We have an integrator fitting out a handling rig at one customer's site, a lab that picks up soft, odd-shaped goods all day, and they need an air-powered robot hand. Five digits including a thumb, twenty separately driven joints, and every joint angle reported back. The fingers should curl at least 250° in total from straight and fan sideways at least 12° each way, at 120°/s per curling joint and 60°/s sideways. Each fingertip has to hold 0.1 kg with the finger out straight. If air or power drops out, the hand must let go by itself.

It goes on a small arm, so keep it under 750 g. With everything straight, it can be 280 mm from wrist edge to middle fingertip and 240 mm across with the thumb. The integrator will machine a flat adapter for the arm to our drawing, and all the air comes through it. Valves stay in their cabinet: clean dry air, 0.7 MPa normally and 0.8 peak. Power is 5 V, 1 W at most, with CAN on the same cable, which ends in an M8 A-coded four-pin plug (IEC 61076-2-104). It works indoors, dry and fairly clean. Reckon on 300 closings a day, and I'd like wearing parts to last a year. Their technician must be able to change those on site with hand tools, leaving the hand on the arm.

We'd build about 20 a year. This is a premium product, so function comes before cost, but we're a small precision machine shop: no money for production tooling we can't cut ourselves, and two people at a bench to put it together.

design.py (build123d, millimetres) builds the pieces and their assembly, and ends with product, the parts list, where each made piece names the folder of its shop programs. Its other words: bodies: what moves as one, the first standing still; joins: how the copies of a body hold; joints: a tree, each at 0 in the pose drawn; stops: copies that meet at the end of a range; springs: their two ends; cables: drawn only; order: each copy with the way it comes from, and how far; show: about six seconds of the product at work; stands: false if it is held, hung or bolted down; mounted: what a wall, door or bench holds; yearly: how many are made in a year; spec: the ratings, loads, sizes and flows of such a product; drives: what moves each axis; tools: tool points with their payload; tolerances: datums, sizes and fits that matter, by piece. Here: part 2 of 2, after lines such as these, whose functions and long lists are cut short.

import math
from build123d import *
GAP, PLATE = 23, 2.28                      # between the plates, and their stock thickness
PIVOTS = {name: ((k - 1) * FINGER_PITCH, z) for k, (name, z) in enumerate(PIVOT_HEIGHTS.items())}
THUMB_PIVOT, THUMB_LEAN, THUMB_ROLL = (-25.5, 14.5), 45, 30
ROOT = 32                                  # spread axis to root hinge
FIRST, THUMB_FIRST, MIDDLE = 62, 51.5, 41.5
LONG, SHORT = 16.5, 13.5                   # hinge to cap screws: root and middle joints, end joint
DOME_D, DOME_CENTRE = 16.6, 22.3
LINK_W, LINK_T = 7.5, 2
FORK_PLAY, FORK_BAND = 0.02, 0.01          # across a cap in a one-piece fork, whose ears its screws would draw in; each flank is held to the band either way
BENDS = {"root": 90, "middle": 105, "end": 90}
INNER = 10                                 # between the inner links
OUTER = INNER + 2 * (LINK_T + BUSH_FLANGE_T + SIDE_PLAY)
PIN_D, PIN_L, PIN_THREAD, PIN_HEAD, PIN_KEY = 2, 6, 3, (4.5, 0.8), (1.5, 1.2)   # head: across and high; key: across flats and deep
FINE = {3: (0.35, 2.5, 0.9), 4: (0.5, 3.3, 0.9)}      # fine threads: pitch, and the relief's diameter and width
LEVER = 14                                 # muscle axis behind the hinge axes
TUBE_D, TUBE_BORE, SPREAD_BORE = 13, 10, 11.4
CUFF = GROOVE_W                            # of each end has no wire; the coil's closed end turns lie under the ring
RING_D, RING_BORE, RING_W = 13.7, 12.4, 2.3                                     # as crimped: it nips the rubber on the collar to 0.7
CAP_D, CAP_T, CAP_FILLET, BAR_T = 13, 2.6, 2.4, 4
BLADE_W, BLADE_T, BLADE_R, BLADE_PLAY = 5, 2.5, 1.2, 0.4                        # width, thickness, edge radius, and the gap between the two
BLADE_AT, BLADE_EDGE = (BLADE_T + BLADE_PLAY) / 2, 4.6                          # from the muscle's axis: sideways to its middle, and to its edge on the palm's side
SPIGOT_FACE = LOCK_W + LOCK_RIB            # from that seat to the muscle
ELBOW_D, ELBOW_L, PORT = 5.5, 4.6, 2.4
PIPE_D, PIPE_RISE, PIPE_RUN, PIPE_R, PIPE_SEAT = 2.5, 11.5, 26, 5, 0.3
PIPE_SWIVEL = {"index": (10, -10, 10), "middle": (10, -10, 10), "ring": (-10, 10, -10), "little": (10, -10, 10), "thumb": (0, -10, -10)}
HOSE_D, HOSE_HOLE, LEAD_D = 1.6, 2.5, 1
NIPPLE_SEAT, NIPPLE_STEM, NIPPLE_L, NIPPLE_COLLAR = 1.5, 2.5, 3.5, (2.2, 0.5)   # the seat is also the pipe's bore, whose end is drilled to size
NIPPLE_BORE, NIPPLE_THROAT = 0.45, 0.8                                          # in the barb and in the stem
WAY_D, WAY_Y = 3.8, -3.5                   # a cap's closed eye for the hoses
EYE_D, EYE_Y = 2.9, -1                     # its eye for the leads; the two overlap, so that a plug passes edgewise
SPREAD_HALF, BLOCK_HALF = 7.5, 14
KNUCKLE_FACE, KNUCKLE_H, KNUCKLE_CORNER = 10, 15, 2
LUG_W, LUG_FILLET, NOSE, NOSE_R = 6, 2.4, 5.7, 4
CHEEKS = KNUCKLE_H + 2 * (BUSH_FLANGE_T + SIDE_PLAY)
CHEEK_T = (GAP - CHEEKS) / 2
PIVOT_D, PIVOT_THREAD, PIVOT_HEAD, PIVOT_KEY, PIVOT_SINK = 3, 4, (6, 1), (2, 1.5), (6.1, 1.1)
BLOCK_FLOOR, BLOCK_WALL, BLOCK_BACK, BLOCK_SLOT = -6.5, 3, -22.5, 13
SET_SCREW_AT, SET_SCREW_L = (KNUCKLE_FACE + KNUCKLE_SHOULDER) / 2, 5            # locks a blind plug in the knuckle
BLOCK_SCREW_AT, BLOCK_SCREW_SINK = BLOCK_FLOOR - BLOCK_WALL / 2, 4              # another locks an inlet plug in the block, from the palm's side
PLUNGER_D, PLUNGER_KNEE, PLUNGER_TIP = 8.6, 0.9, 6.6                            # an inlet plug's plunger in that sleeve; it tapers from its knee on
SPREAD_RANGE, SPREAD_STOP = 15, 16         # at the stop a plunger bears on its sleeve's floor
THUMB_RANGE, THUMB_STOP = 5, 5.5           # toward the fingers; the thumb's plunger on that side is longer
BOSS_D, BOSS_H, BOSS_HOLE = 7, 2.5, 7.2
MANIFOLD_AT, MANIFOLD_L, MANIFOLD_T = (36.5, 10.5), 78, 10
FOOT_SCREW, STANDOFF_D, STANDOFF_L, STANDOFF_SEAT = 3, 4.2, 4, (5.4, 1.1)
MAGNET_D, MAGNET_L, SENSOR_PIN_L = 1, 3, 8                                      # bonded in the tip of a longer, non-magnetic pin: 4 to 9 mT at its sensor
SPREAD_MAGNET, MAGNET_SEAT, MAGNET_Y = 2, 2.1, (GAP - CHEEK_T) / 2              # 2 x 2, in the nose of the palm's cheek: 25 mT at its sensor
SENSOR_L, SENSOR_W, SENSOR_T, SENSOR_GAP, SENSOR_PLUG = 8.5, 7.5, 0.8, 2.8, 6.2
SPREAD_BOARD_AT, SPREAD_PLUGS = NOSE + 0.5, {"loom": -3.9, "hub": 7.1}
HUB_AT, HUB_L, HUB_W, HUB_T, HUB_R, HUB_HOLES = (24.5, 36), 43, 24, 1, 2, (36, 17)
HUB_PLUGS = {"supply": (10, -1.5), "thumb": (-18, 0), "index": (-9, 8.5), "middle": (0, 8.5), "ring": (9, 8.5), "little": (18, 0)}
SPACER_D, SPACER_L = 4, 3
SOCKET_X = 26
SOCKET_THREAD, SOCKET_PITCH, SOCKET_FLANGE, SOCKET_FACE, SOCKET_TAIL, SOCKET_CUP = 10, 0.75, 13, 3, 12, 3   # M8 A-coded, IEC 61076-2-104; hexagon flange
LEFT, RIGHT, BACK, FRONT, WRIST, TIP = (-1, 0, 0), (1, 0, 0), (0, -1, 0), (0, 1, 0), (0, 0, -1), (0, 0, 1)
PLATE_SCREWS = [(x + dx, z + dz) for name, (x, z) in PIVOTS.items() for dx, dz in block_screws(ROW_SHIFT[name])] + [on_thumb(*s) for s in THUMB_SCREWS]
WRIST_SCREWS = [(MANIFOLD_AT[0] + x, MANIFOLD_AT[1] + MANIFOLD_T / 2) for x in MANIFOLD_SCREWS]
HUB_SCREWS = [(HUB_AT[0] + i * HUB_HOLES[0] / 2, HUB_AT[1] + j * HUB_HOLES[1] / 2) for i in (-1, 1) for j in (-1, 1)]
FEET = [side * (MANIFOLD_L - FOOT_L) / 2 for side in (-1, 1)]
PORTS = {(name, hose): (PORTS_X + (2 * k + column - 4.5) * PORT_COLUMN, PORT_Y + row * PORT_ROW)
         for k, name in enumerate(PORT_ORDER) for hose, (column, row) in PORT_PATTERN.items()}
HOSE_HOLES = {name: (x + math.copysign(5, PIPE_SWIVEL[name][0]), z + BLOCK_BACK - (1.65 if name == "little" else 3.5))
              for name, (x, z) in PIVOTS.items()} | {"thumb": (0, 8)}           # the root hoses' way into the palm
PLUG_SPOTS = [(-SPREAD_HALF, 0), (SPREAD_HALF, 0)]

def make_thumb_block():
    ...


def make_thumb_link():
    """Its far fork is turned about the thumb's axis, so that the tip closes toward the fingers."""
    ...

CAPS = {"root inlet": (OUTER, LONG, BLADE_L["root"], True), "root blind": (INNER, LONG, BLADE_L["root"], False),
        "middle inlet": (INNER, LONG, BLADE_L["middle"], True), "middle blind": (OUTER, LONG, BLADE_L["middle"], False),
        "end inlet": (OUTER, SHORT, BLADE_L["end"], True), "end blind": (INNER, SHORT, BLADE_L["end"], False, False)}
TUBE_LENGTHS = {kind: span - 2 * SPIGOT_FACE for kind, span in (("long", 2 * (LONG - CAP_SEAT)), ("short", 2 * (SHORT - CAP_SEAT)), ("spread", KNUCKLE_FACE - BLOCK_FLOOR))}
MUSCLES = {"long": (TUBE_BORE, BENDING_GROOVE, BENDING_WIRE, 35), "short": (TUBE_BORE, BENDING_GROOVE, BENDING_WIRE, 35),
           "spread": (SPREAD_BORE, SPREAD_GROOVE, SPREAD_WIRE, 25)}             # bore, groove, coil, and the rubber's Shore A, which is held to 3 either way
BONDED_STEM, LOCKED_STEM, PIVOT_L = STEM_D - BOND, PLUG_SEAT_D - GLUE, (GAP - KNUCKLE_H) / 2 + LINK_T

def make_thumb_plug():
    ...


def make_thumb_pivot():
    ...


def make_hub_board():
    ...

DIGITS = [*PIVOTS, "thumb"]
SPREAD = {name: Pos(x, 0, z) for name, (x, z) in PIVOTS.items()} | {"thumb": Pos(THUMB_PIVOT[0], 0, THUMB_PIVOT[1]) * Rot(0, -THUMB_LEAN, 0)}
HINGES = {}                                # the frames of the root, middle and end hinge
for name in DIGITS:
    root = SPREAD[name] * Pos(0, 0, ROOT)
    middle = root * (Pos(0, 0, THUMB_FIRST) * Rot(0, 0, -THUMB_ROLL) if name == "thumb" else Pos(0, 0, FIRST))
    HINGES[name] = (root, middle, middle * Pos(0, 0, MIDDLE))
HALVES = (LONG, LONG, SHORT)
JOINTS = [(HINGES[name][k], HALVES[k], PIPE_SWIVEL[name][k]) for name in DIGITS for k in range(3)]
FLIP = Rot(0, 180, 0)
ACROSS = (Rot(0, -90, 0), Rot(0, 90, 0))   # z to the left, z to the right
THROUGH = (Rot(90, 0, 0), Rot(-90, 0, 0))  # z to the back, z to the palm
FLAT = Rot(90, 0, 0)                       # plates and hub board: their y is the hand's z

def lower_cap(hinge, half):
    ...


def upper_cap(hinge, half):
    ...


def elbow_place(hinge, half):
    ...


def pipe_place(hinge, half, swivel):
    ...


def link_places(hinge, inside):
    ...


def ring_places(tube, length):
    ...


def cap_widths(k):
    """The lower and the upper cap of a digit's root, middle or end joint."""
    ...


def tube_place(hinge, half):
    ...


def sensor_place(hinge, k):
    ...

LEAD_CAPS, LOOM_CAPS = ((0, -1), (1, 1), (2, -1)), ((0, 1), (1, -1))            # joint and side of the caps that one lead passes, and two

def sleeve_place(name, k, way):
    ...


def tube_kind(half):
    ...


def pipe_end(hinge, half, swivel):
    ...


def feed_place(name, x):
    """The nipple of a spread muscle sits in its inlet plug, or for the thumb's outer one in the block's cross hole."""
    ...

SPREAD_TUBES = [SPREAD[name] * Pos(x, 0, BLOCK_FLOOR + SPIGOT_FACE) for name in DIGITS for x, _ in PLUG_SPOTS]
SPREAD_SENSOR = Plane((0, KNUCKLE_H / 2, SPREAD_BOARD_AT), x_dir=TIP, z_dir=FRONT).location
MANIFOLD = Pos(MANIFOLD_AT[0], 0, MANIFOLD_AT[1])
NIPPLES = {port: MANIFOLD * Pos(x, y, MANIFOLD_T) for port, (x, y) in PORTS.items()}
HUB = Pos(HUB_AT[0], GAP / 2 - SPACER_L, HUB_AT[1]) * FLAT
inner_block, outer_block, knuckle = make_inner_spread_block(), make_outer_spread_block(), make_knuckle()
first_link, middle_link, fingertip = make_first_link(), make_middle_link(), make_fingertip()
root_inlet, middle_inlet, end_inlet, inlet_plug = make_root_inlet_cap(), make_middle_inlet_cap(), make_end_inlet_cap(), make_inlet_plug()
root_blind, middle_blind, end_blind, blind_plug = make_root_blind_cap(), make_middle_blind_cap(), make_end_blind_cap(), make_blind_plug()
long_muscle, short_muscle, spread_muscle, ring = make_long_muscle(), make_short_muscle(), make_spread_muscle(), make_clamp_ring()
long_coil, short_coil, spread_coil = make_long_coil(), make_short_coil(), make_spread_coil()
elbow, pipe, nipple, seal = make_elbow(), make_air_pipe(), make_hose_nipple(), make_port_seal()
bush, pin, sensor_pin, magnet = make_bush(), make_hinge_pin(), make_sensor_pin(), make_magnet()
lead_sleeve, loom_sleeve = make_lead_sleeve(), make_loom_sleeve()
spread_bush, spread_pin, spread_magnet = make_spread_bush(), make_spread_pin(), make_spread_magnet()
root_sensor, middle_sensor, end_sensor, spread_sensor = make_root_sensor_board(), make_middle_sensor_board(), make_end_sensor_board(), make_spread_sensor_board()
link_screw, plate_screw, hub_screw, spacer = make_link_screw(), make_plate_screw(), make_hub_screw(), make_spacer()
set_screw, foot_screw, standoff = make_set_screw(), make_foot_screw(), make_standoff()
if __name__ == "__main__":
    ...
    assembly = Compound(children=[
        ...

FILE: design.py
        *[pipe_end(*joint) * nipple for joint in JOINTS],  # Hose nipple
        *[feed_place(name, x) * nipple for name in DIGITS for x, _ in PLUG_SPOTS],  # Hose nipple
        *[place * nipple for place in NIPPLES.values()],  # Hose nipple
        HUB * make_hub_board(),  # Hub board-1
        *[Pos(x, GAP / 2, z) * FLAT * spacer for x, z in HUB_SCREWS],  # Spacer
        *[Pos(x, GAP / 2 - SPACER_L - HUB_T, z) * FLAT * hub_screw for x, z in HUB_SCREWS],  # Hub screw
        *[Pos(x, 0, z) * THROUGH[1] * Pos(0, 0, GAP / 2 + PLATE) * plate_screw for x, z in PLATE_SCREWS + WRIST_SCREWS],  # Plate screw
        *[Pos(x, 0, z) * THROUGH[0] * Pos(0, 0, GAP / 2 + PLATE) * plate_screw for x, z in PLATE_SCREWS],  # Plate screw
        *[SPREAD[name] * inner_block for name in DIGITS[:2]],  # Inner spread block
        *[SPREAD[name] * outer_block for name in DIGITS[2:4]],  # Outer spread block
        SPREAD["thumb"] * make_thumb_block(),  # Thumb block-1
        SPREAD["thumb"] * THROUGH[0] * Pos(0, 0, GAP / 2) * make_thumb_pivot(),  # Thumb pivot-1
        *[SPREAD[name] * knuckle for name in DIGITS],  # Knuckle
        *[place * first_link for name in PIVOTS for place in link_places(HINGES[name][0], INNER)],  # First link
        HINGES["thumb"][0] * make_thumb_link(),  # Thumb link-1
        *[place * middle_link for name in DIGITS for place in link_places(HINGES[name][1], OUTER)],  # Middle link
        *[HINGES[name][2] * fingertip for name in DIGITS],  # Fingertip
        *[lower_cap(HINGES[name][0], LONG) * root_inlet for name in DIGITS],  # Root inlet cap
        *[upper_cap(HINGES[name][0], LONG) * root_blind for name in DIGITS],  # Root blind cap
        *[lower_cap(HINGES[name][1], LONG) * middle_inlet for name in DIGITS],  # Middle inlet cap
        *[upper_cap(HINGES[name][1], LONG) * middle_blind for name in DIGITS],  # Middle blind cap
        *[lower_cap(HINGES[name][2], SHORT) * end_inlet for name in DIGITS],  # End inlet cap
        *[upper_cap(HINGES[name][2], SHORT) * end_blind for name in DIGITS],  # End blind cap
        *[tube_place(HINGES[name][k], LONG) * long_muscle for name in DIGITS for k in (0, 1)],  # Long muscle
        *[tube_place(HINGES[name][k], LONG) * Pos(0, 0, CUFF) * long_coil for name in DIGITS for k in (0, 1)],  # Long coil
        *[tube_place(HINGES[name][2], SHORT) * short_muscle for name in DIGITS],  # Short muscle
        *[tube_place(HINGES[name][2], SHORT) * Pos(0, 0, CUFF) * short_coil for name in DIGITS],  # Short coil
        *[tube * spread_muscle for tube in SPREAD_TUBES],  # Spread muscle
        *[tube * Pos(0, 0, CUFF) * spread_coil for tube in SPREAD_TUBES],  # Spread coil
        *[place * ring for hinge, half, _ in JOINTS for place in ring_places(tube_place(hinge, half), TUBE_LENGTHS[tube_kind(half)])],  # Clamp ring
        *[place * ring for tube in SPREAD_TUBES for place in ring_places(tube, TUBE_LENGTHS["spread"])],  # Clamp ring
        *[tube * Pos(0, 0, -SPIGOT_FACE) * inlet_plug for tube in SPREAD_TUBES[:-1]],  # Inlet plug
        SPREAD_TUBES[-1] * Pos(0, 0, -SPIGOT_FACE) * make_thumb_plug(),  # Thumb plug-1
        *[tube * Pos(0, 0, TUBE_LENGTHS["spread"] + SPIGOT_FACE) * FLIP * blind_plug for tube in SPREAD_TUBES],  # Blind plug
        *[SPREAD[name] * Pos(x, 0, z) * side * Pos(0, 0, LOCKED_STEM / 2 + SET_SCREW_L) * set_screw
          for z, side in zip((SET_SCREW_AT, BLOCK_SCREW_AT), THROUGH) for name in DIGITS for x, _ in PLUG_SPOTS],  # Set screw
        *[sleeve_place(name, *cap) * lead_sleeve for name in DIGITS for cap in LEAD_CAPS],  # Lead sleeve
        *[sleeve_place(name, *cap) * loom_sleeve for name in DIGITS for cap in LOOM_CAPS],  # Loom sleeve
        *[elbow_place(hinge, half) * elbow for hinge, half, _ in JOINTS],  # Elbow
        *[pipe_place(*joint) * pipe for joint in JOINTS],  # Air pipe
        *[hinge * Pos(0, 0, way * half) * side * Pos(0, 0, width / 2 + LINK_T) * link_screw
          for n, (hinge, half, _) in enumerate(JOINTS) for way, width in zip((-1, 1), cap_widths(n % 3)) for side in ACROSS],  # Link screw
        *[hinge * side * Pos(0, 0, INNER / 2 + LINK_T) * bush for hinge, _, _ in JOINTS for side in ACROSS],  # Bush
        *[hinge * ACROSS[0] * Pos(0, 0, OUTER / 2 + LINK_T) * pin for hinge, _, _ in JOINTS],  # Hinge pin
        *[hinge * ACROSS[1] * Pos(0, 0, OUTER / 2 + LINK_T) * sensor_pin for hinge, _, _ in JOINTS],  # Sensor pin
        *[hinge * ACROSS[1] * Pos(0, 0, OUTER / 2 + LINK_T - SENSOR_PIN_L) * magnet for hinge, _, _ in JOINTS],  # Magnet
        *[SPREAD[name] * side * Pos(0, 0, KNUCKLE_H / 2) * spread_bush for name in DIGITS for side in THROUGH],  # Spread bush
        *[SPREAD[name] * THROUGH[1] * Pos(0, 0, GAP / 2 - PIVOT_SINK[1]) * spread_pin for name in DIGITS],  # Spread pin
        *[SPREAD[name] * THROUGH[0] * Pos(0, 0, GAP / 2 - PIVOT_SINK[1]) * spread_pin for name in PIVOTS],  # Spread pin
        *[SPREAD[name] * Pos(0, MAGNET_Y, NOSE - MAGNET_SEAT) * spread_magnet for name in DIGITS],  # Spread magnet
        *[SPREAD[name] * SPREAD_SENSOR * spread_sensor for name in DIGITS],  # Spread sensor board
        *[sensor_place(HINGES[name][0], 0) * root_sensor for name in DIGITS],  # Root sensor board
        *[sensor_place(HINGES[name][1], 1) * middle_sensor for name in DIGITS],  # Middle sensor board
        *[sensor_place(HINGES[name][2], 2) * end_sensor for name in DIGITS],  # End sensor board
    ])


def point(frame, *xyz):
    return [round(v, 3) for v in (frame * Pos(*xyz)).position]


def heading(frame, *xyz):
    return [round(v, 4) for v in ((frame * Pos(*xyz)).position - frame.position).normalized()]


def named(piece, *numbers):
    return [f"{piece}-{n}" for n in numbers]


def step(copies, frame, way, travel):
    return {"put": copies, "from": heading(frame, *way), "travel": travel}


def both_sides(copies, frame, travel, axis=(1, 0, 0)):
    return [step([copy], frame, [side * v for v in axis], travel) for copy, side in zip(copies, (-1, 1))]


def moves(frame, *legs):
    return [[length * v for v in heading(frame, *way)] for length, way in legs]


def between_links(copy, frame):
    """Comes in from the palm's side between two links, and is set on the right one."""
    return {"put": [copy], "path": moves(frame, (1.5, LEFT), (15, FRONT))}


PHALANGES = ("knuckle", "first phalanx", "middle phalanx", "end phalanx")
PRESSURE = 0.7                             # MPa, 0.8 at peak: 77 and 87 N on a bending coil's circle
# N m at rated and peak pressure at the end of the range, where the rubber takes most, and with its hardest compound.
# A centred spread gives 0.6. The controller gives a bending joint no more pressure than its peak torque needs at its angle,
# so that a blocked muscle stays on its blades.
TORQUES = {"spread": (0.25, 0.31), "root": (0.2, 0.2), "middle": (0.12, 0.14), "end": (0.14, 0.21)}
bodies, joins, joints, stops, drives, springs, flows, order = {"palm": []}, [], [], [], [], [], [], []


def air(nipple, chamber):
    return {"of": "air", "bar": 10 * PRESSURE, "in": point(nipple, 0, 0, NIPPLE_L), "out": chamber, "bore": NIPPLE_BORE}


def drive(name, joint, ends, speed):
    rated, peak = TORQUES[joint]           # a bending muscle only closes its joint; the rubber alone opens it
    drives.append({"joint": f"{name} {joint}", "by": ends, "rated": rated, "peak": peak, "speed": speed})


def crimped(kind, number, place, ends, rings, links):
    """A muscle, fast to an end on each of two links, which its rubber and coil draw back as a spring does. Gives its copies and the steps
    that make it, all dry: each bead is rolled back, rolled down into its groove with rubber-toughened cyanoacrylate, and its ring is slid over it
    and crimped. The guides get their silicone oil through the inlet once the bonds have cured."""
    tube, wire, length = f"{kind.title()} muscle-{number}", f"{kind.title()} coil-{number}", TUBE_LENGTHS[kind]
    joins.extend([[tube, wire, "overmould"], [ends[1], tube, "glue"], [rings[1], tube, "crimp"], *[[ring, end, "crimp"] for ring, end in zip(rings, ends)]])
    springs.extend({"copy": copy, "from": [links[0], point(place, 0, 0, 0)], "to": [links[1], point(place, 0, 0, length)]} for copy in (tube, wire))
    first, last = step([ends[1]], place, TIP, length), step([ends[0]], place, WRIST, length)
    if kind == "spread":
        steps = [first, last, *both_sides(rings, place, 10, TIP)]
    else:                                  # a ring cannot pass a cap's neck: the second one waits further in, still loose
        steps = [first, step([rings[1]], place, WRIST, length + RING_W), step([rings[0]], place, WRIST, 4), last | {"aside": {rings[0]: moves(place, (2 * RING_W, TIP))[0]}}]
    return [tube, wire], [{"put": [wire]}, step([tube], place, TIP, length), *steps]

for d, name in enumerate(DIGITS):
    base, thumb, link = SPREAD[name], name == "thumb", [f"{name} {phalanx}" for phalanx in PHALANGES]
    block = "Thumb block-1" if thumb else f"{'Inner' if d < 2 else 'Outer'} spread block-{d % 2 + 1}"
    frames = [named("Knuckle", d + 1), ["Thumb link-1"] if thumb else named("First link", 2 * d + 1, 2 * d + 2), named("Middle link", 2 * d + 1, 2 * d + 2), named("Fingertip", d + 1)]
    members = [list(frame) for frame in frames]

    # Spread joint
    lug_bushes, set_screws = (named(piece, 2 * d + 1, 2 * d + 2) for piece in ("Spread bush", "Set screw"))
    pivots = ["Thumb pivot-1" if thumb else f"Spread pin-{d + 6}", f"Spread pin-{d + 1}"]
    board, magnet = f"Spread sensor board-{d + 1}", f"Spread magnet-{d + 1}"
    seated = [{"put": [block]}, step([magnet], base, TIP, 4)]
    if thumb:
        seated.append(step(["Port seal-26"], base, TIP, 20))
        joins.append(["Port seal-26", block, "press"])
    for n, (side, (x, _)) in enumerate(zip(("left", "right"), PLUG_SPOTS), 2 * d + 1):
        toward_fingers = thumb and x > 0
        plugs, rings, nipple = ["Thumb plug-1" if toward_fingers else f"Inlet plug-{n}", f"Blind plug-{n}"], named("Clamp ring", 2 * n + 29, 2 * n + 30), f"Hose nipple-{n + 15}"
        muscle, steps = crimped("spread", n, SPREAD_TUBES[n - 1], plugs, rings, ["palm", link[0]])
        in_block = thumb and x < 0
        (seated if in_block else steps).append(step([nipple], feed_place(name, x), TIP, 20))
        order.append({"group": f"{name} {side} muscle", "steps": steps})
        seated.append(step([f"@{name} {side} muscle"], base, TIP, 20))
        members[0] += [*muscle, plugs[1], rings[1]]
        joins.append([nipple, block if in_block else plugs[0], "glue"])
        flows.append(air(feed_place(name, x), point(base, x, (PLUNGER_D + SPREAD_BORE) / 4, BLOCK_FLOOR / 4)))
        stops.append({"joint": f"{name} spread", "at": THUMB_STOP if toward_fingers else math.copysign(SPREAD_STOP, x), "between": plugs})
    seated.append(step(named("Set screw", 2 * d + 11, 2 * d + 12), base, FRONT, 12))
    members[0] += [*lug_bushes, *set_screws, board]
    joins += [[c, frames[0][0], "glue"] for c in (*lug_bushes, board)] + [[magnet, block, "glue"]]
    joints.append({"name": f"{name} spread", "type": "hinge", "on": "palm", "moves": link[0], "at": point(base, 0, 0, 0), "axis": [0, 1, 0],
                   "range": [-SPREAD_RANGE, THUMB_RANGE if thumb else SPREAD_RANGE]})
    drive(name, "spread", plugs, 60)                                            # this muscle drives one way and its twin the other
    fitted = {copy: [{"put": [copy]}] for frame in frames for copy in frame}   # each link gets its bushes and sensors first
    fitted[frames[0][0]] += [*both_sides(lug_bushes, base, 5, FRONT), step([board], base, FRONT, 5)]
    # The knuckle is pinned while it is bare: the root muscle's pipe comes to lie over the back pin
    chain = [*seated, step([f"@{frames[0][0]} fitted"], base, TIP, 30), *both_sides(pivots, base, 8, FRONT), step(set_screws, base, BACK, 8)]

    # Bending joints
    for k, (joint, bend) in enumerate(BENDS.items()):
        n, hinge, half = 3 * d + k, HINGES[name][k], HALVES[k]
        inner, outer = (k, k + 1) if k == 1 else (k + 1, k)
        caps, sensor = [f"{joint.title()} {end} cap-{d + 1}" for end in ("inlet", "blind")], f"{joint.title()} sensor board-{d + 1}"
        rings, bushes = (named(piece, 2 * n + 1, 2 * n + 2) for piece in ("Clamp ring", "Bush"))
        elbow, pipe, nipple, magnet, *pins = (f"{piece}-{n + 1}" for piece in ("Elbow", "Air pipe", "Hose nipple", "Magnet", "Hinge pin", "Sensor pin"))
        screws = named("Link screw", *range(4 * n + 1, 4 * n + 5))
        muscle, steps = crimped(tube_kind(half), d + 1 if k == 2 else 2 * d + k + 1, tube_place(hinge, half), caps, rings, link[k:k + 2])
        members[k] += [caps[0], rings[0], elbow, pipe, nipple, *screws[:2]]
        members[k + 1] += [caps[1], rings[1], *screws[2:], *muscle]
        members[inner] += [*bushes, sensor]
        members[outer] += [*pins, magnet]
        joins += [[bushes[s], frames[inner][-s], "glue"] for s in (0, 1)]
        joins += [[elbow, caps[0], "glue"], [pipe, elbow, "solder"], [nipple, pipe, "glue"], [magnet, pins[1], "glue"], [sensor, frames[inner][-1], "glue"]]
        joints.append({"name": f"{name} {joint}", "type": "hinge", "on": link[k], "moves": link[k + 1],
                       "at": point(hinge, 0, 0, 0), "axis": heading(hinge, -1, 0, 0), "range": [0, 90 if thumb else bend]})
        flows.append(air(pipe_end(*JOINTS[n]), point(hinge, (BLADE_AT + (BLADE_T + TUBE_BORE) / 2) / 2, -LEVER, 0)))
        drive(name, joint, caps, 120)
        for s, insert in enumerate(both_sides(bushes, hinge, 6)):
            fitted[frames[inner][-s]].append(insert)
        fitted[frames[inner][-1]].append(between_links(sensor, hinge))
        order.append({"group": f"{name} {joint} inlet", "steps": [{"put": [elbow]}, step([pipe], hinge, BACK, 12), step([nipple], pipe_end(*JOINTS[n]), TIP, 6)]})
        order.append({"group": f"{name} {joint} muscle", "steps": [*steps, step([f"@{name} {joint} inlet"], hinge, WRIST, 6)]})
        chain += [step([f"@{name} {joint} muscle"], hinge, BACK, 30), *both_sides(screws[:2], hinge, 8)]
        chain += both_sides(frames[2], hinge, 8) if k == 1 else [step([f"@{copy} fitted"], hinge, FRONT, 25) for copy in frames[k + 1]]
        order.append({"group": f"{name} {joint} pin", "steps": [{"put": [pins[1]]}, step([magnet], hinge, LEFT, 5)]})
        chain += [*both_sides(screws[2:], hinge, 8), *both_sides([pins[0], f"@{name} {joint} pin"], hinge, 10)]

    # The leads' sleeves go into the caps from the hinge's side
    for piece, places in (("Lead sleeve", LEAD_CAPS), ("Loom sleeve", LOOM_CAPS)):
        for n, (k, way) in enumerate(places, d * len(places) + 1):
            members[k + (way > 0)].append(f"{piece}-{n}")
            joins.append([f"{piece}-{n}", f"{list(BENDS)[k].title()} {'blind' if way > 0 else 'inlet'} cap-{d + 1}", "press"])
            chain.append({"put": [f"{piece}-{n}"], "path": moves(HINGES[name][k], (BAR_T + 0.5, (0, 0, -way)), (15, FRONT))})
    order += [{"group": f"{copy} fitted", "steps": steps} for copy, steps in fitted.items() if len(steps) > 1]
    order.append({"group": name, "steps": chain})
    bodies |= dict(zip(link, members))

HAND = Location()
nipples, seals, standoffs = named("Hose nipple", *range(26, 51)), named("Port seal", *range(1, 26)), named("Standoff", 1, 2)
joins += [[copy, "Wrist manifold-1", how] for copies, how in ((nipples, "glue"), (seals, "press")) for copy in copies] + [[copy, "Back plate-1", "press"] for copy in standoffs]
order += [{"group": "manifold", "steps": [{"put": ["Wrist manifold-1"]}, step(nipples, HAND, TIP, 6), step(seals, HAND, WRIST, 6), step(["Wrist socket-1"], HAND, WRIST, 30)]},
          {"group": "cover", "steps": [{"put": ["Palm plate-1"]}, step(named("Spacer", 1, 2, 3, 4), HAND, BACK, 10), step(["Hub board-1"], HAND, BACK, 10),
                                       step(named("Hub screw", 1, 2, 3, 4), HAND, BACK, 10)]},
          {"put": ["Back plate-1"]}, step(standoffs, HAND, FRONT, 10), step(["@manifold"], HAND, FRONT, 30), step(named("Foot screw", 1, 2), HAND, FRONT, 30)]
for d, name in reversed(list(enumerate(DIGITS))):
    lift = [(PLATE + BOSS_H + 0.4, FRONT)] if name == "thumb" else []
    order += [{"put": [f"@{name}"], "path": moves(SPREAD[name], *lift, (60, TIP))}, step(named("Plate screw", *range(4 * d + 25, 4 * d + 29)), HAND, BACK, 10)]
# Hoses and leads have no steps: each digit comes with its own, and they are pushed on and plugged in the open palm
order += [step(["@cover"], HAND, FRONT, 30), step(named("Plate screw", *range(1, 25)), HAND, FRONT, 10)]

# Air: 25 hoses, 1.6 x 1 polyurethane, one to each muscle, are pushed on a nipple at either end. A proportional regulator for each hose
#   (0 to 0.8 MPa) and the stop button's dump valve stand in the controller's cabinet; without air the rubber opens the hand.
# The palm plate is the service cover: it lifts with the hub board on the leads' loops, while the back plate keeps the digits on the manifold.
# A bending muscle comes out with its caps after four screws, once the hoses and leads are drawn out of them; a digit that is off the plates
#   gives up its two spread muscles after its root muscle, two pins and four set screws. A hinge opens when its two pins are unscrewed.
# 5 V, 0.2 A and the CAN bus come from the cabinet through the wrist socket to the hub board, whose regulator gives 3.3 V, 0.1 A.
#   That lead's plug has five poles, one empty, and the digits' plugs four, so that 5 V cannot be plugged on to the 3.3 V rail.
# 3.3 V and one I2C bus for each digit run in a 4-core lead from the hub to its spread sensor board, and from there in a loom of three
#   4-core leads to the root, middle and end sensor. Each contact takes one wire. The loom's small plugs are threaded through the caps' eyes,
#   where the sleeves then grip the leads, so that they stay by the hinge axes. A bead of silicone secures each plug.
LANES = {"end": (-0.82, WAY_Y - 0.5), "middle": (0.82, WAY_Y - 0.5), "one lead": (0, EYE_Y),
         "end lead": (-LEAD_D / 2, EYE_Y), "middle lead": (LEAD_D / 2, EYE_Y)}  # side by side in the passages
WALL = BLOCK_FLOOR - BLOCK_WALL
cables = []


def via(body, frame, xyz, way=WRIST):
    return [body, point(frame, *xyz), heading(frame, *way)]


def hose(*through):
    cables.append({"d": HOSE_D, "finish": "clear", "through": through})


def lead(*through, d=LEAD_D):
    cables.append({"d": d, "finish": "grey plastic", "through": through})


def passage(name, lane, k, link):
    """Through the cap by which a link holds the muscle of joint k, toward the wrist."""
    z = (HALVES[k] if link > k else -HALVES[k])
    return [via(f"{name} {PHALANGES[link]}", HINGES[name][k], (*LANES[lane], z + dz)) for dz in (BAR_T / 2 - 0.5, 0.5 - BAR_T / 2)]


def into_palm(name, lane):
    """From the root cap through the knuckle, between the spread muscles and through the block's wall."""
    return [passage(name, lane, 0, 0)[0], via(f"{name} knuckle", SPREAD[name], (*LANES[lane], KNUCKLE_FACE)), via("palm", SPREAD[name], (*LANES[lane], WALL + 1))]


def turn_back(name, k, lane, side):
    """From the pipe of joint k back along its own link and into a cap's passage, so that the hose crosses the hinge below near its axis."""
    frame, body, (x, y) = HINGES[name][k], f"{name} {PHALANGES[k]}", LANES[lane]
    mouth, run = -HALVES[k] - BAR_T / 2 - PORT - PIPE_RUN - NIPPLE_L, x + side * 9
    if (name, k) == ("thumb", 1):          # past the barrel, to the cap at its far end
        entry, onward = BAR_T / 2 - LONG, passage(name, lane, 1, 1)
    else:
        entry, onward = LONG + BAR_T / 2 - (FIRST, MIDDLE)[k - 1], []
    beside = [via(body, frame, (run, -9, mouth + 1), TIP)] if entry - mouth > 6 else []
    return [via(body, frame, (side * 10.2, -17.5, mouth - 7), (side * 0.1, 1, 0)), *beside, via(body, frame, (run, -8.3, entry - 0.5), TIP),
            via(body, frame, (x + side * 4.5, y - 2.2, entry + 5), (-side, 0.45, 0)), *onward, *passage(name, lane, k - 1, k)]


def to_port(name, which):
    """Across the palm to the manifold."""
    (x, y), base, level = PORTS[name, which], SPREAD[name], MANIFOLD_T + NIPPLE_L + 5
    detour = []
    if name == "thumb":                    # out of the block's pocket, and over the manifold's foot
        out = {"end": (7, -2.6, -14.2), "middle": (6.5, -4.3, -13.4), "left": (8, 2.4, -10.8), "right": (12.8, 0, -17.3)}
        detour = [via("palm", base, out[which], RIGHT)] if which in out else []
        detour += [via("palm", MANIFOLD, (FEET[0] + 0.5, min(y + 5, 0), MANIFOLD_T), (0.3, 0, 1))] if which in ("right", "root") else []
        detour += [via("palm", MANIFOLD, (x - 5, y, level), RIGHT)]
    if name == "little":                   # sideways out from between the block's rails
        out = {"end": (-6, -5, -14), "middle": (-5, -3, -14.5), "right": (2.5, -0.8, -18.5)}
        detour = [via("palm", base, out[which], LEFT)] if which in out else []
        detour += [via("palm", MANIFOLD, (x + 5, y, level), LEFT)]
    return [*detour, via("palm", NIPPLES[name, which], (0, 0, NIPPLE_L))]


def sensor_plug(name, k):
    """From the plug of a joint's sensor across the link, and round toward the wrist."""
    body, place = f"{name} {PHALANGES[max(2 * k - 1, 1)]}", sensor_place(HINGES[name][k], k)
    way = 1 if k == 1 else -1
    return [via(body, place, (SENSOR_PLUG, 0, SENSOR_T), TIP), via(body, place, (SENSOR_PLUG + 3.2 * way, -way, SENSOR_T + 4.5), (way, 0, 0))]


def knuckle_plug(name, y, way):
    return via(f"{name} knuckle", SPREAD[name] * SPREAD_SENSOR, (SENSOR_L, y, SENSOR_T + LEAD_D), way)


def hub_plug(name):
    """A service loop, then the plug."""
    x, y = HUB_PLUGS[name]
    way = -1 if y > 0 else 1
    return [via("palm", HUB, (x, y + 3 * way, 16), (0, way, 0)), via("palm", HUB, (x, y + 8 * way, 11)), via("palm", HUB, (x, y, HUB_T))]


for d, name in enumerate(DIGITS):
    base, (root, middle, end), link = SPREAD[name], HINGES[name], [f"{name} {phalanx}" for phalanx in PHALANGES]
    mouths = [via(link[k], pipe_end(*JOINTS[3 * d + k]), (0, 0, NIPPLE_L), TIP) for k in range(3)]
    for k, lane in ((2, "end"), (1, "middle")):
        side = 1 if (name, k) == ("thumb", 2) else math.copysign(1, PIPE_SWIVEL[name][k])
        onward = [*passage(name, lane, 1, 1), *passage(name, lane, 0, 1)] if k == 2 else []
        hose(mouths[k], *turn_back(name, k, lane, side), *onward, *into_palm(name, lane), *to_port(name, lane))
    x, z = HOSE_HOLES[name]
    drop = [via("palm", HAND, (x, y, z), FRONT) for y in (-GAP / 2 - PLATE, -GAP / 2)]
    turn = {"thumb": (0, 0, 1), "index": (0.8, 0, -0.6), "little": LEFT}.get(name, (0.6, 0, -0.8))
    rise = 9.5 if name == "thumb" else 5
    past = [via("palm", HAND, (x - 14, -5, z + 2), (-1, 0, 0.5))] if name == "little" else []
    hose(mouths[0], *drop, via("palm", HAND, (x + 5 * turn[0], rise - GAP / 2, z + 5 * turn[2]), turn), *past, *to_port(name, "root"))
    for which, (x, _) in zip(("left", "right"), PLUG_SPOTS):
        hose(via("palm", feed_place(name, x), (0, 0, NIPPLE_L), TIP), *to_port(name, which))

    out = {"thumb": [via("palm", base, (5, -2, -12), RIGHT), via("palm", base, (BLOCK_HALF + 1, -2, -11.5), RIGHT)],
           "little": [via("palm", base, (-5, -2.3, WALL - 2.5), LEFT), via("palm", base, (-BLOCK_HALF, -2, WALL - 2), LEFT)]}.get(name, [])
    lead(knuckle_plug(name, SPREAD_PLUGS["hub"], RIGHT), via(link[0], base, (3, 3.5, 23), (-0.4, -1, 0)), *into_palm(name, "one lead"), *out, *hub_plug(name))
    first = [[*passage(name, lane, 1, 1), *passage(name, lane, 0, 1)] for lane in ("middle lead", "end lead")]
    branches = [sensor_plug(name, 0), [*sensor_plug(name, 1)[:1], *first[0]],
                [*sensor_plug(name, 2), *passage(name, "one lead", 2, 2), *passage(name, "one lead", 1, 2), via(link[1], middle, (-1.5, -1.2, -SENSOR_GAP - 2)), *first[1]]]
    for k, branch in enumerate(branches):
        lead(*branch, via(link[0], root, (-0.4 - 1.2 * k, 0, 0), (0, 0.3, -1)), knuckle_plug(name, SPREAD_PLUGS["loom"] + 3.2 * (1 - k), LEFT))
lead(via("palm", MANIFOLD, (SOCKET_X, 0, SOCKET_TAIL + SOCKET_CUP), TIP), via("palm", MANIFOLD, (SOCKET_X - 5, 3.5, SOCKET_TAIL + SOCKET_CUP + 4), LEFT),
     via("palm", MANIFOLD, (SOCKET_X - 15, 3.5, SOCKET_TAIL + SOCKET_CUP + 7), (-1, -0.3, 0.6)), *hub_plug("supply"), d=1.2)

ALUMINIUM, STRONG_ALUMINIUM, SOFT_ALUMINIUM = "aluminium 6061-T6", "aluminium 7075-T6", "aluminium 5052-H32"
PIVOT_STEEL, STAINLESS, BRASS, BRONZE, RUBBER = "stainless steel 420", "stainless steel 304", "brass C360", "phosphor bronze", "rubber NR"
SENSOR_STEEL = "stainless steel 303"       # not magnetic
BRIGHT, GREY, DARK, BLACK = "aluminium", "#858587 anodised aluminium", "#3c3c3e anodised aluminium", "#1b1b1d anodised aluminium"
MADE = {
    "Palm plate": (ALUMINIUM, BRIGHT), "Back plate": (ALUMINIUM, BRIGHT), "Wrist manifold": (ALUMINIUM, BRIGHT),
    "Inner spread block": (ALUMINIUM, DARK), "Outer spread block": (ALUMINIUM, DARK), "Thumb block": (ALUMINIUM, DARK), "Knuckle": (STRONG_ALUMINIUM, BRIGHT),
    "First link": (STRONG_ALUMINIUM, GREY), "Middle link": (STRONG_ALUMINIUM, DARK), "Thumb link": (ALUMINIUM, BRIGHT), "Fingertip": (ALUMINIUM, BRIGHT),
    **{f"{kind.capitalize()} cap": (STRONG_ALUMINIUM, BLACK) for kind in CAPS},
    **{name: (STRONG_ALUMINIUM, BLACK) for name in ("Inlet plug", "Thumb plug", "Blind plug")}, "Hose nipple": (BRASS, "brass"), "Sensor pin": (SENSOR_STEEL, "stainless steel"),
    **{f"{kind.title()} muscle": (RUBBER, "black rubber") for kind in MUSCLES}, **{f"{kind.title()} coil": (STAINLESS, "stainless steel") for kind in MUSCLES},
    "Clamp ring": (SOFT_ALUMINIUM, "polished aluminium"), "Elbow": (STAINLESS, "polished stainless steel"), "Air pipe": (STAINLESS, "polished stainless steel"),
    **{name: (PIVOT_STEEL, "stainless steel") for name in ("Hinge pin", "Spread pin", "Thumb pivot")}, "Bush": (BRONZE, "bronze"), "Spread bush": (BRONZE, "bronze"),
    **{f"{joint.title()} sensor board": ("FR4", "black plastic" if joint == "spread" else "green plastic") for joint in TORQUES}, "Hub board": ("FR4", "green plastic")}


def fine(male, d, start, end):
    return {"male": male, "d": d, "pitch": FINE[d][0], "from": list(start), "to": list(end)}


def shank(d, length):
    return [fine(True, d, (0, 0, -length), (0, 0, -FINE[d][2]))]


BLOCK_THREADS = [fine(False, PIVOT_THREAD, (0, side * CHEEKS / 2, 0), (0, side * GAP / 2, 0)) for side in (-1, 1)]
THREADS = {"Hinge pin": shank(PIN_THREAD, LINK_T), "Sensor pin": shank(PIN_THREAD, LINK_T),
           "Spread pin": shank(PIVOT_THREAD, CHEEK_T - PIVOT_SINK[1]), "Thumb pivot": shank(PIVOT_THREAD, CHEEK_T),
           "Middle link": [fine(False, PIN_THREAD, (x, 0, 0), (x, 0, LINK_T)) for x in (0, MIDDLE)],
           "Knuckle": [fine(False, PIN_THREAD, (side * OUTER / 2, 0, ROOT), (side * (OUTER / 2 + LINK_T), 0, ROOT)) for side in (-1, 1)],
           "Inner spread block": BLOCK_THREADS, "Outer spread block": BLOCK_THREADS, "Thumb block": BLOCK_THREADS}
EXTRAS = {name: {"threads": threads} for name, threads in THREADS.items()} | {"Clamp ring": {"set": True}}


def seat_widths(width, *seats):
    """Both flanks of a cap, or of its seats in a fork, each at (z, turn about z). They are finished in one set-up, and masked for anodising."""
    faces = [point(Rot(0, 0, turn), side * width / 2, LINK_W / 3, z) for z, turn in seats for side in (-1, 1)]
    return {"general": "ISO 2768-mK", "features": [{"at": at, "place": FORK_BAND} for at in faces]}


TOLERANCES = {"Knuckle": seat_widths(OUTER + FORK_PLAY, (ROOT - LONG, 0)), "Fingertip": seat_widths(INNER + FORK_PLAY, (SHORT, 0)),
              "Thumb link": seat_widths(INNER + FORK_PLAY, (LONG, 0), (THUMB_FIRST - LONG, -THUMB_ROLL)),
              **{f"{kind.capitalize()} cap": seat_widths(CAPS[kind][0], (0, 0)) for kind in ("root inlet", "root blind", "middle inlet", "end blind")}}


def pose(**digits):
    """For each digit its spread, root, middle and end angle."""
    return {f"{name} {joint}": angle for name in DIGITS for joint, angle in zip(TORQUES, digits.get(name, (0, 0, 0, 0)))}


product = {
    "name": "Five-finger pneumatic robot hand",
    "yearly": 20,
    "pieces": {name: {"folder": name.lower().replace(" ", "_"), "material": material, "finish": finish} | EXTRAS.get(name, {})
               for name, (material, finish) in MADE.items()} | {
        "Link screw": {"bought": "ISO4762 M2x5", "finish": "blackened steel"},
        "Hub screw": {"bought": "ISO4762 M2x6", "finish": "blackened steel"},
        "Foot screw": {"bought": "ISO4762 M3x5", "finish": "blackened steel"},
        "Set screw": {"bought": "ISO4026 M2x5", "finish": "stainless steel"},
        "Plate screw": {"bought": "ISO10642 M2.5x6", "finish": "stainless steel"},
        "Standoff": {"bought": "concealed-head clinch standoff M3 x 4, for a blind hole 5.4 x 1.1", "material": "stainless steel", "finish": "stainless steel", "grams": 0.4,
                     "threads": [{"male": False, "d": FOOT_SCREW, "pitch": 0.5, "from": [0, 0, 0], "to": [0, 0, STANDOFF_L]}]},
        "Port seal": {"bought": "ORING 2x0.75", "finish": "black rubber"},
        "Spread magnet": {"bought": "MAGNET 2x2", "finish": "nickel"},
        "Magnet": {"bought": "rod magnet 1 x 3, magnetised across, neodymium", "material": "neodymium", "finish": "nickel", "grams": 0.018},
        "Lead sleeve": {"bought": "silicone cable sleeve 3 x 1, 4 long, slit", "material": "silicone", "finish": "black rubber", "grams": 0.03},
        "Loom sleeve": {"bought": "silicone cable sleeve 3 x 2, 4 long, slit", "material": "silicone", "finish": "black rubber", "grams": 0.02},
        "Spacer": {"bought": "round spacer M2 x 3, bore 2.2, outside 4, nylon", "material": "pa6", "finish": "natural white nylon", "grams": 0.03},
        "Wrist socket": {"bought": "circular connector M8 A, 4 poles, female, panel, front mount, 30 V, 3 A", "material": "brass, nickel plated", "finish": "nickel", "grams": 6.3,
                         "threads": [{"male": True, "d": SOCKET_THREAD, "pitch": SOCKET_PITCH, "from": [0, 0, -SOCKET_TAIL], "to": [0, 0, 0]}]}},
    "bodies": bodies, "joins": joins, "joints": joints, "stops": stops, "drives": drives, "springs": springs,
    "tools": [{"on": f"Fingertip-{d + 1}", "at": point(HINGES[name][2], 0, DOME_D / 2, DOME_CENTRE), "payload_kg": 0.1} for d, name in enumerate(DIGITS)],
    "cables": cables, "order": order, "tolerances": TOLERANCES,
    "show": [
        {"move": pose(index=(-14, 0, 0, 0), middle=(-4, 0, 0, 0), ring=(5, 0, 0, 0), little=(14, 0, 0, 0), thumb=(-14, 0, 0, 0)), "seconds": 0.8},
        {"move": pose(index=(0, 50, 65, 45), middle=(0, 55, 70, 45), ring=(0, 55, 70, 45), little=(0, 50, 65, 45), thumb=(3, 35, 45, 50)), "seconds": 1.5},
        {"move": pose(), "seconds": 1.1},
        {"move": pose(index=(-12, 70, 55, 30), thumb=(4, 60, 40, 40)), "seconds": 1.3},
        {"move": pose(), "seconds": 1.1}],
    "stands": False, "mounted": ["Wrist manifold-1"],
    "spec": {"grams": 600, "volts": 5, "watts": 1, "flows": flows},
}
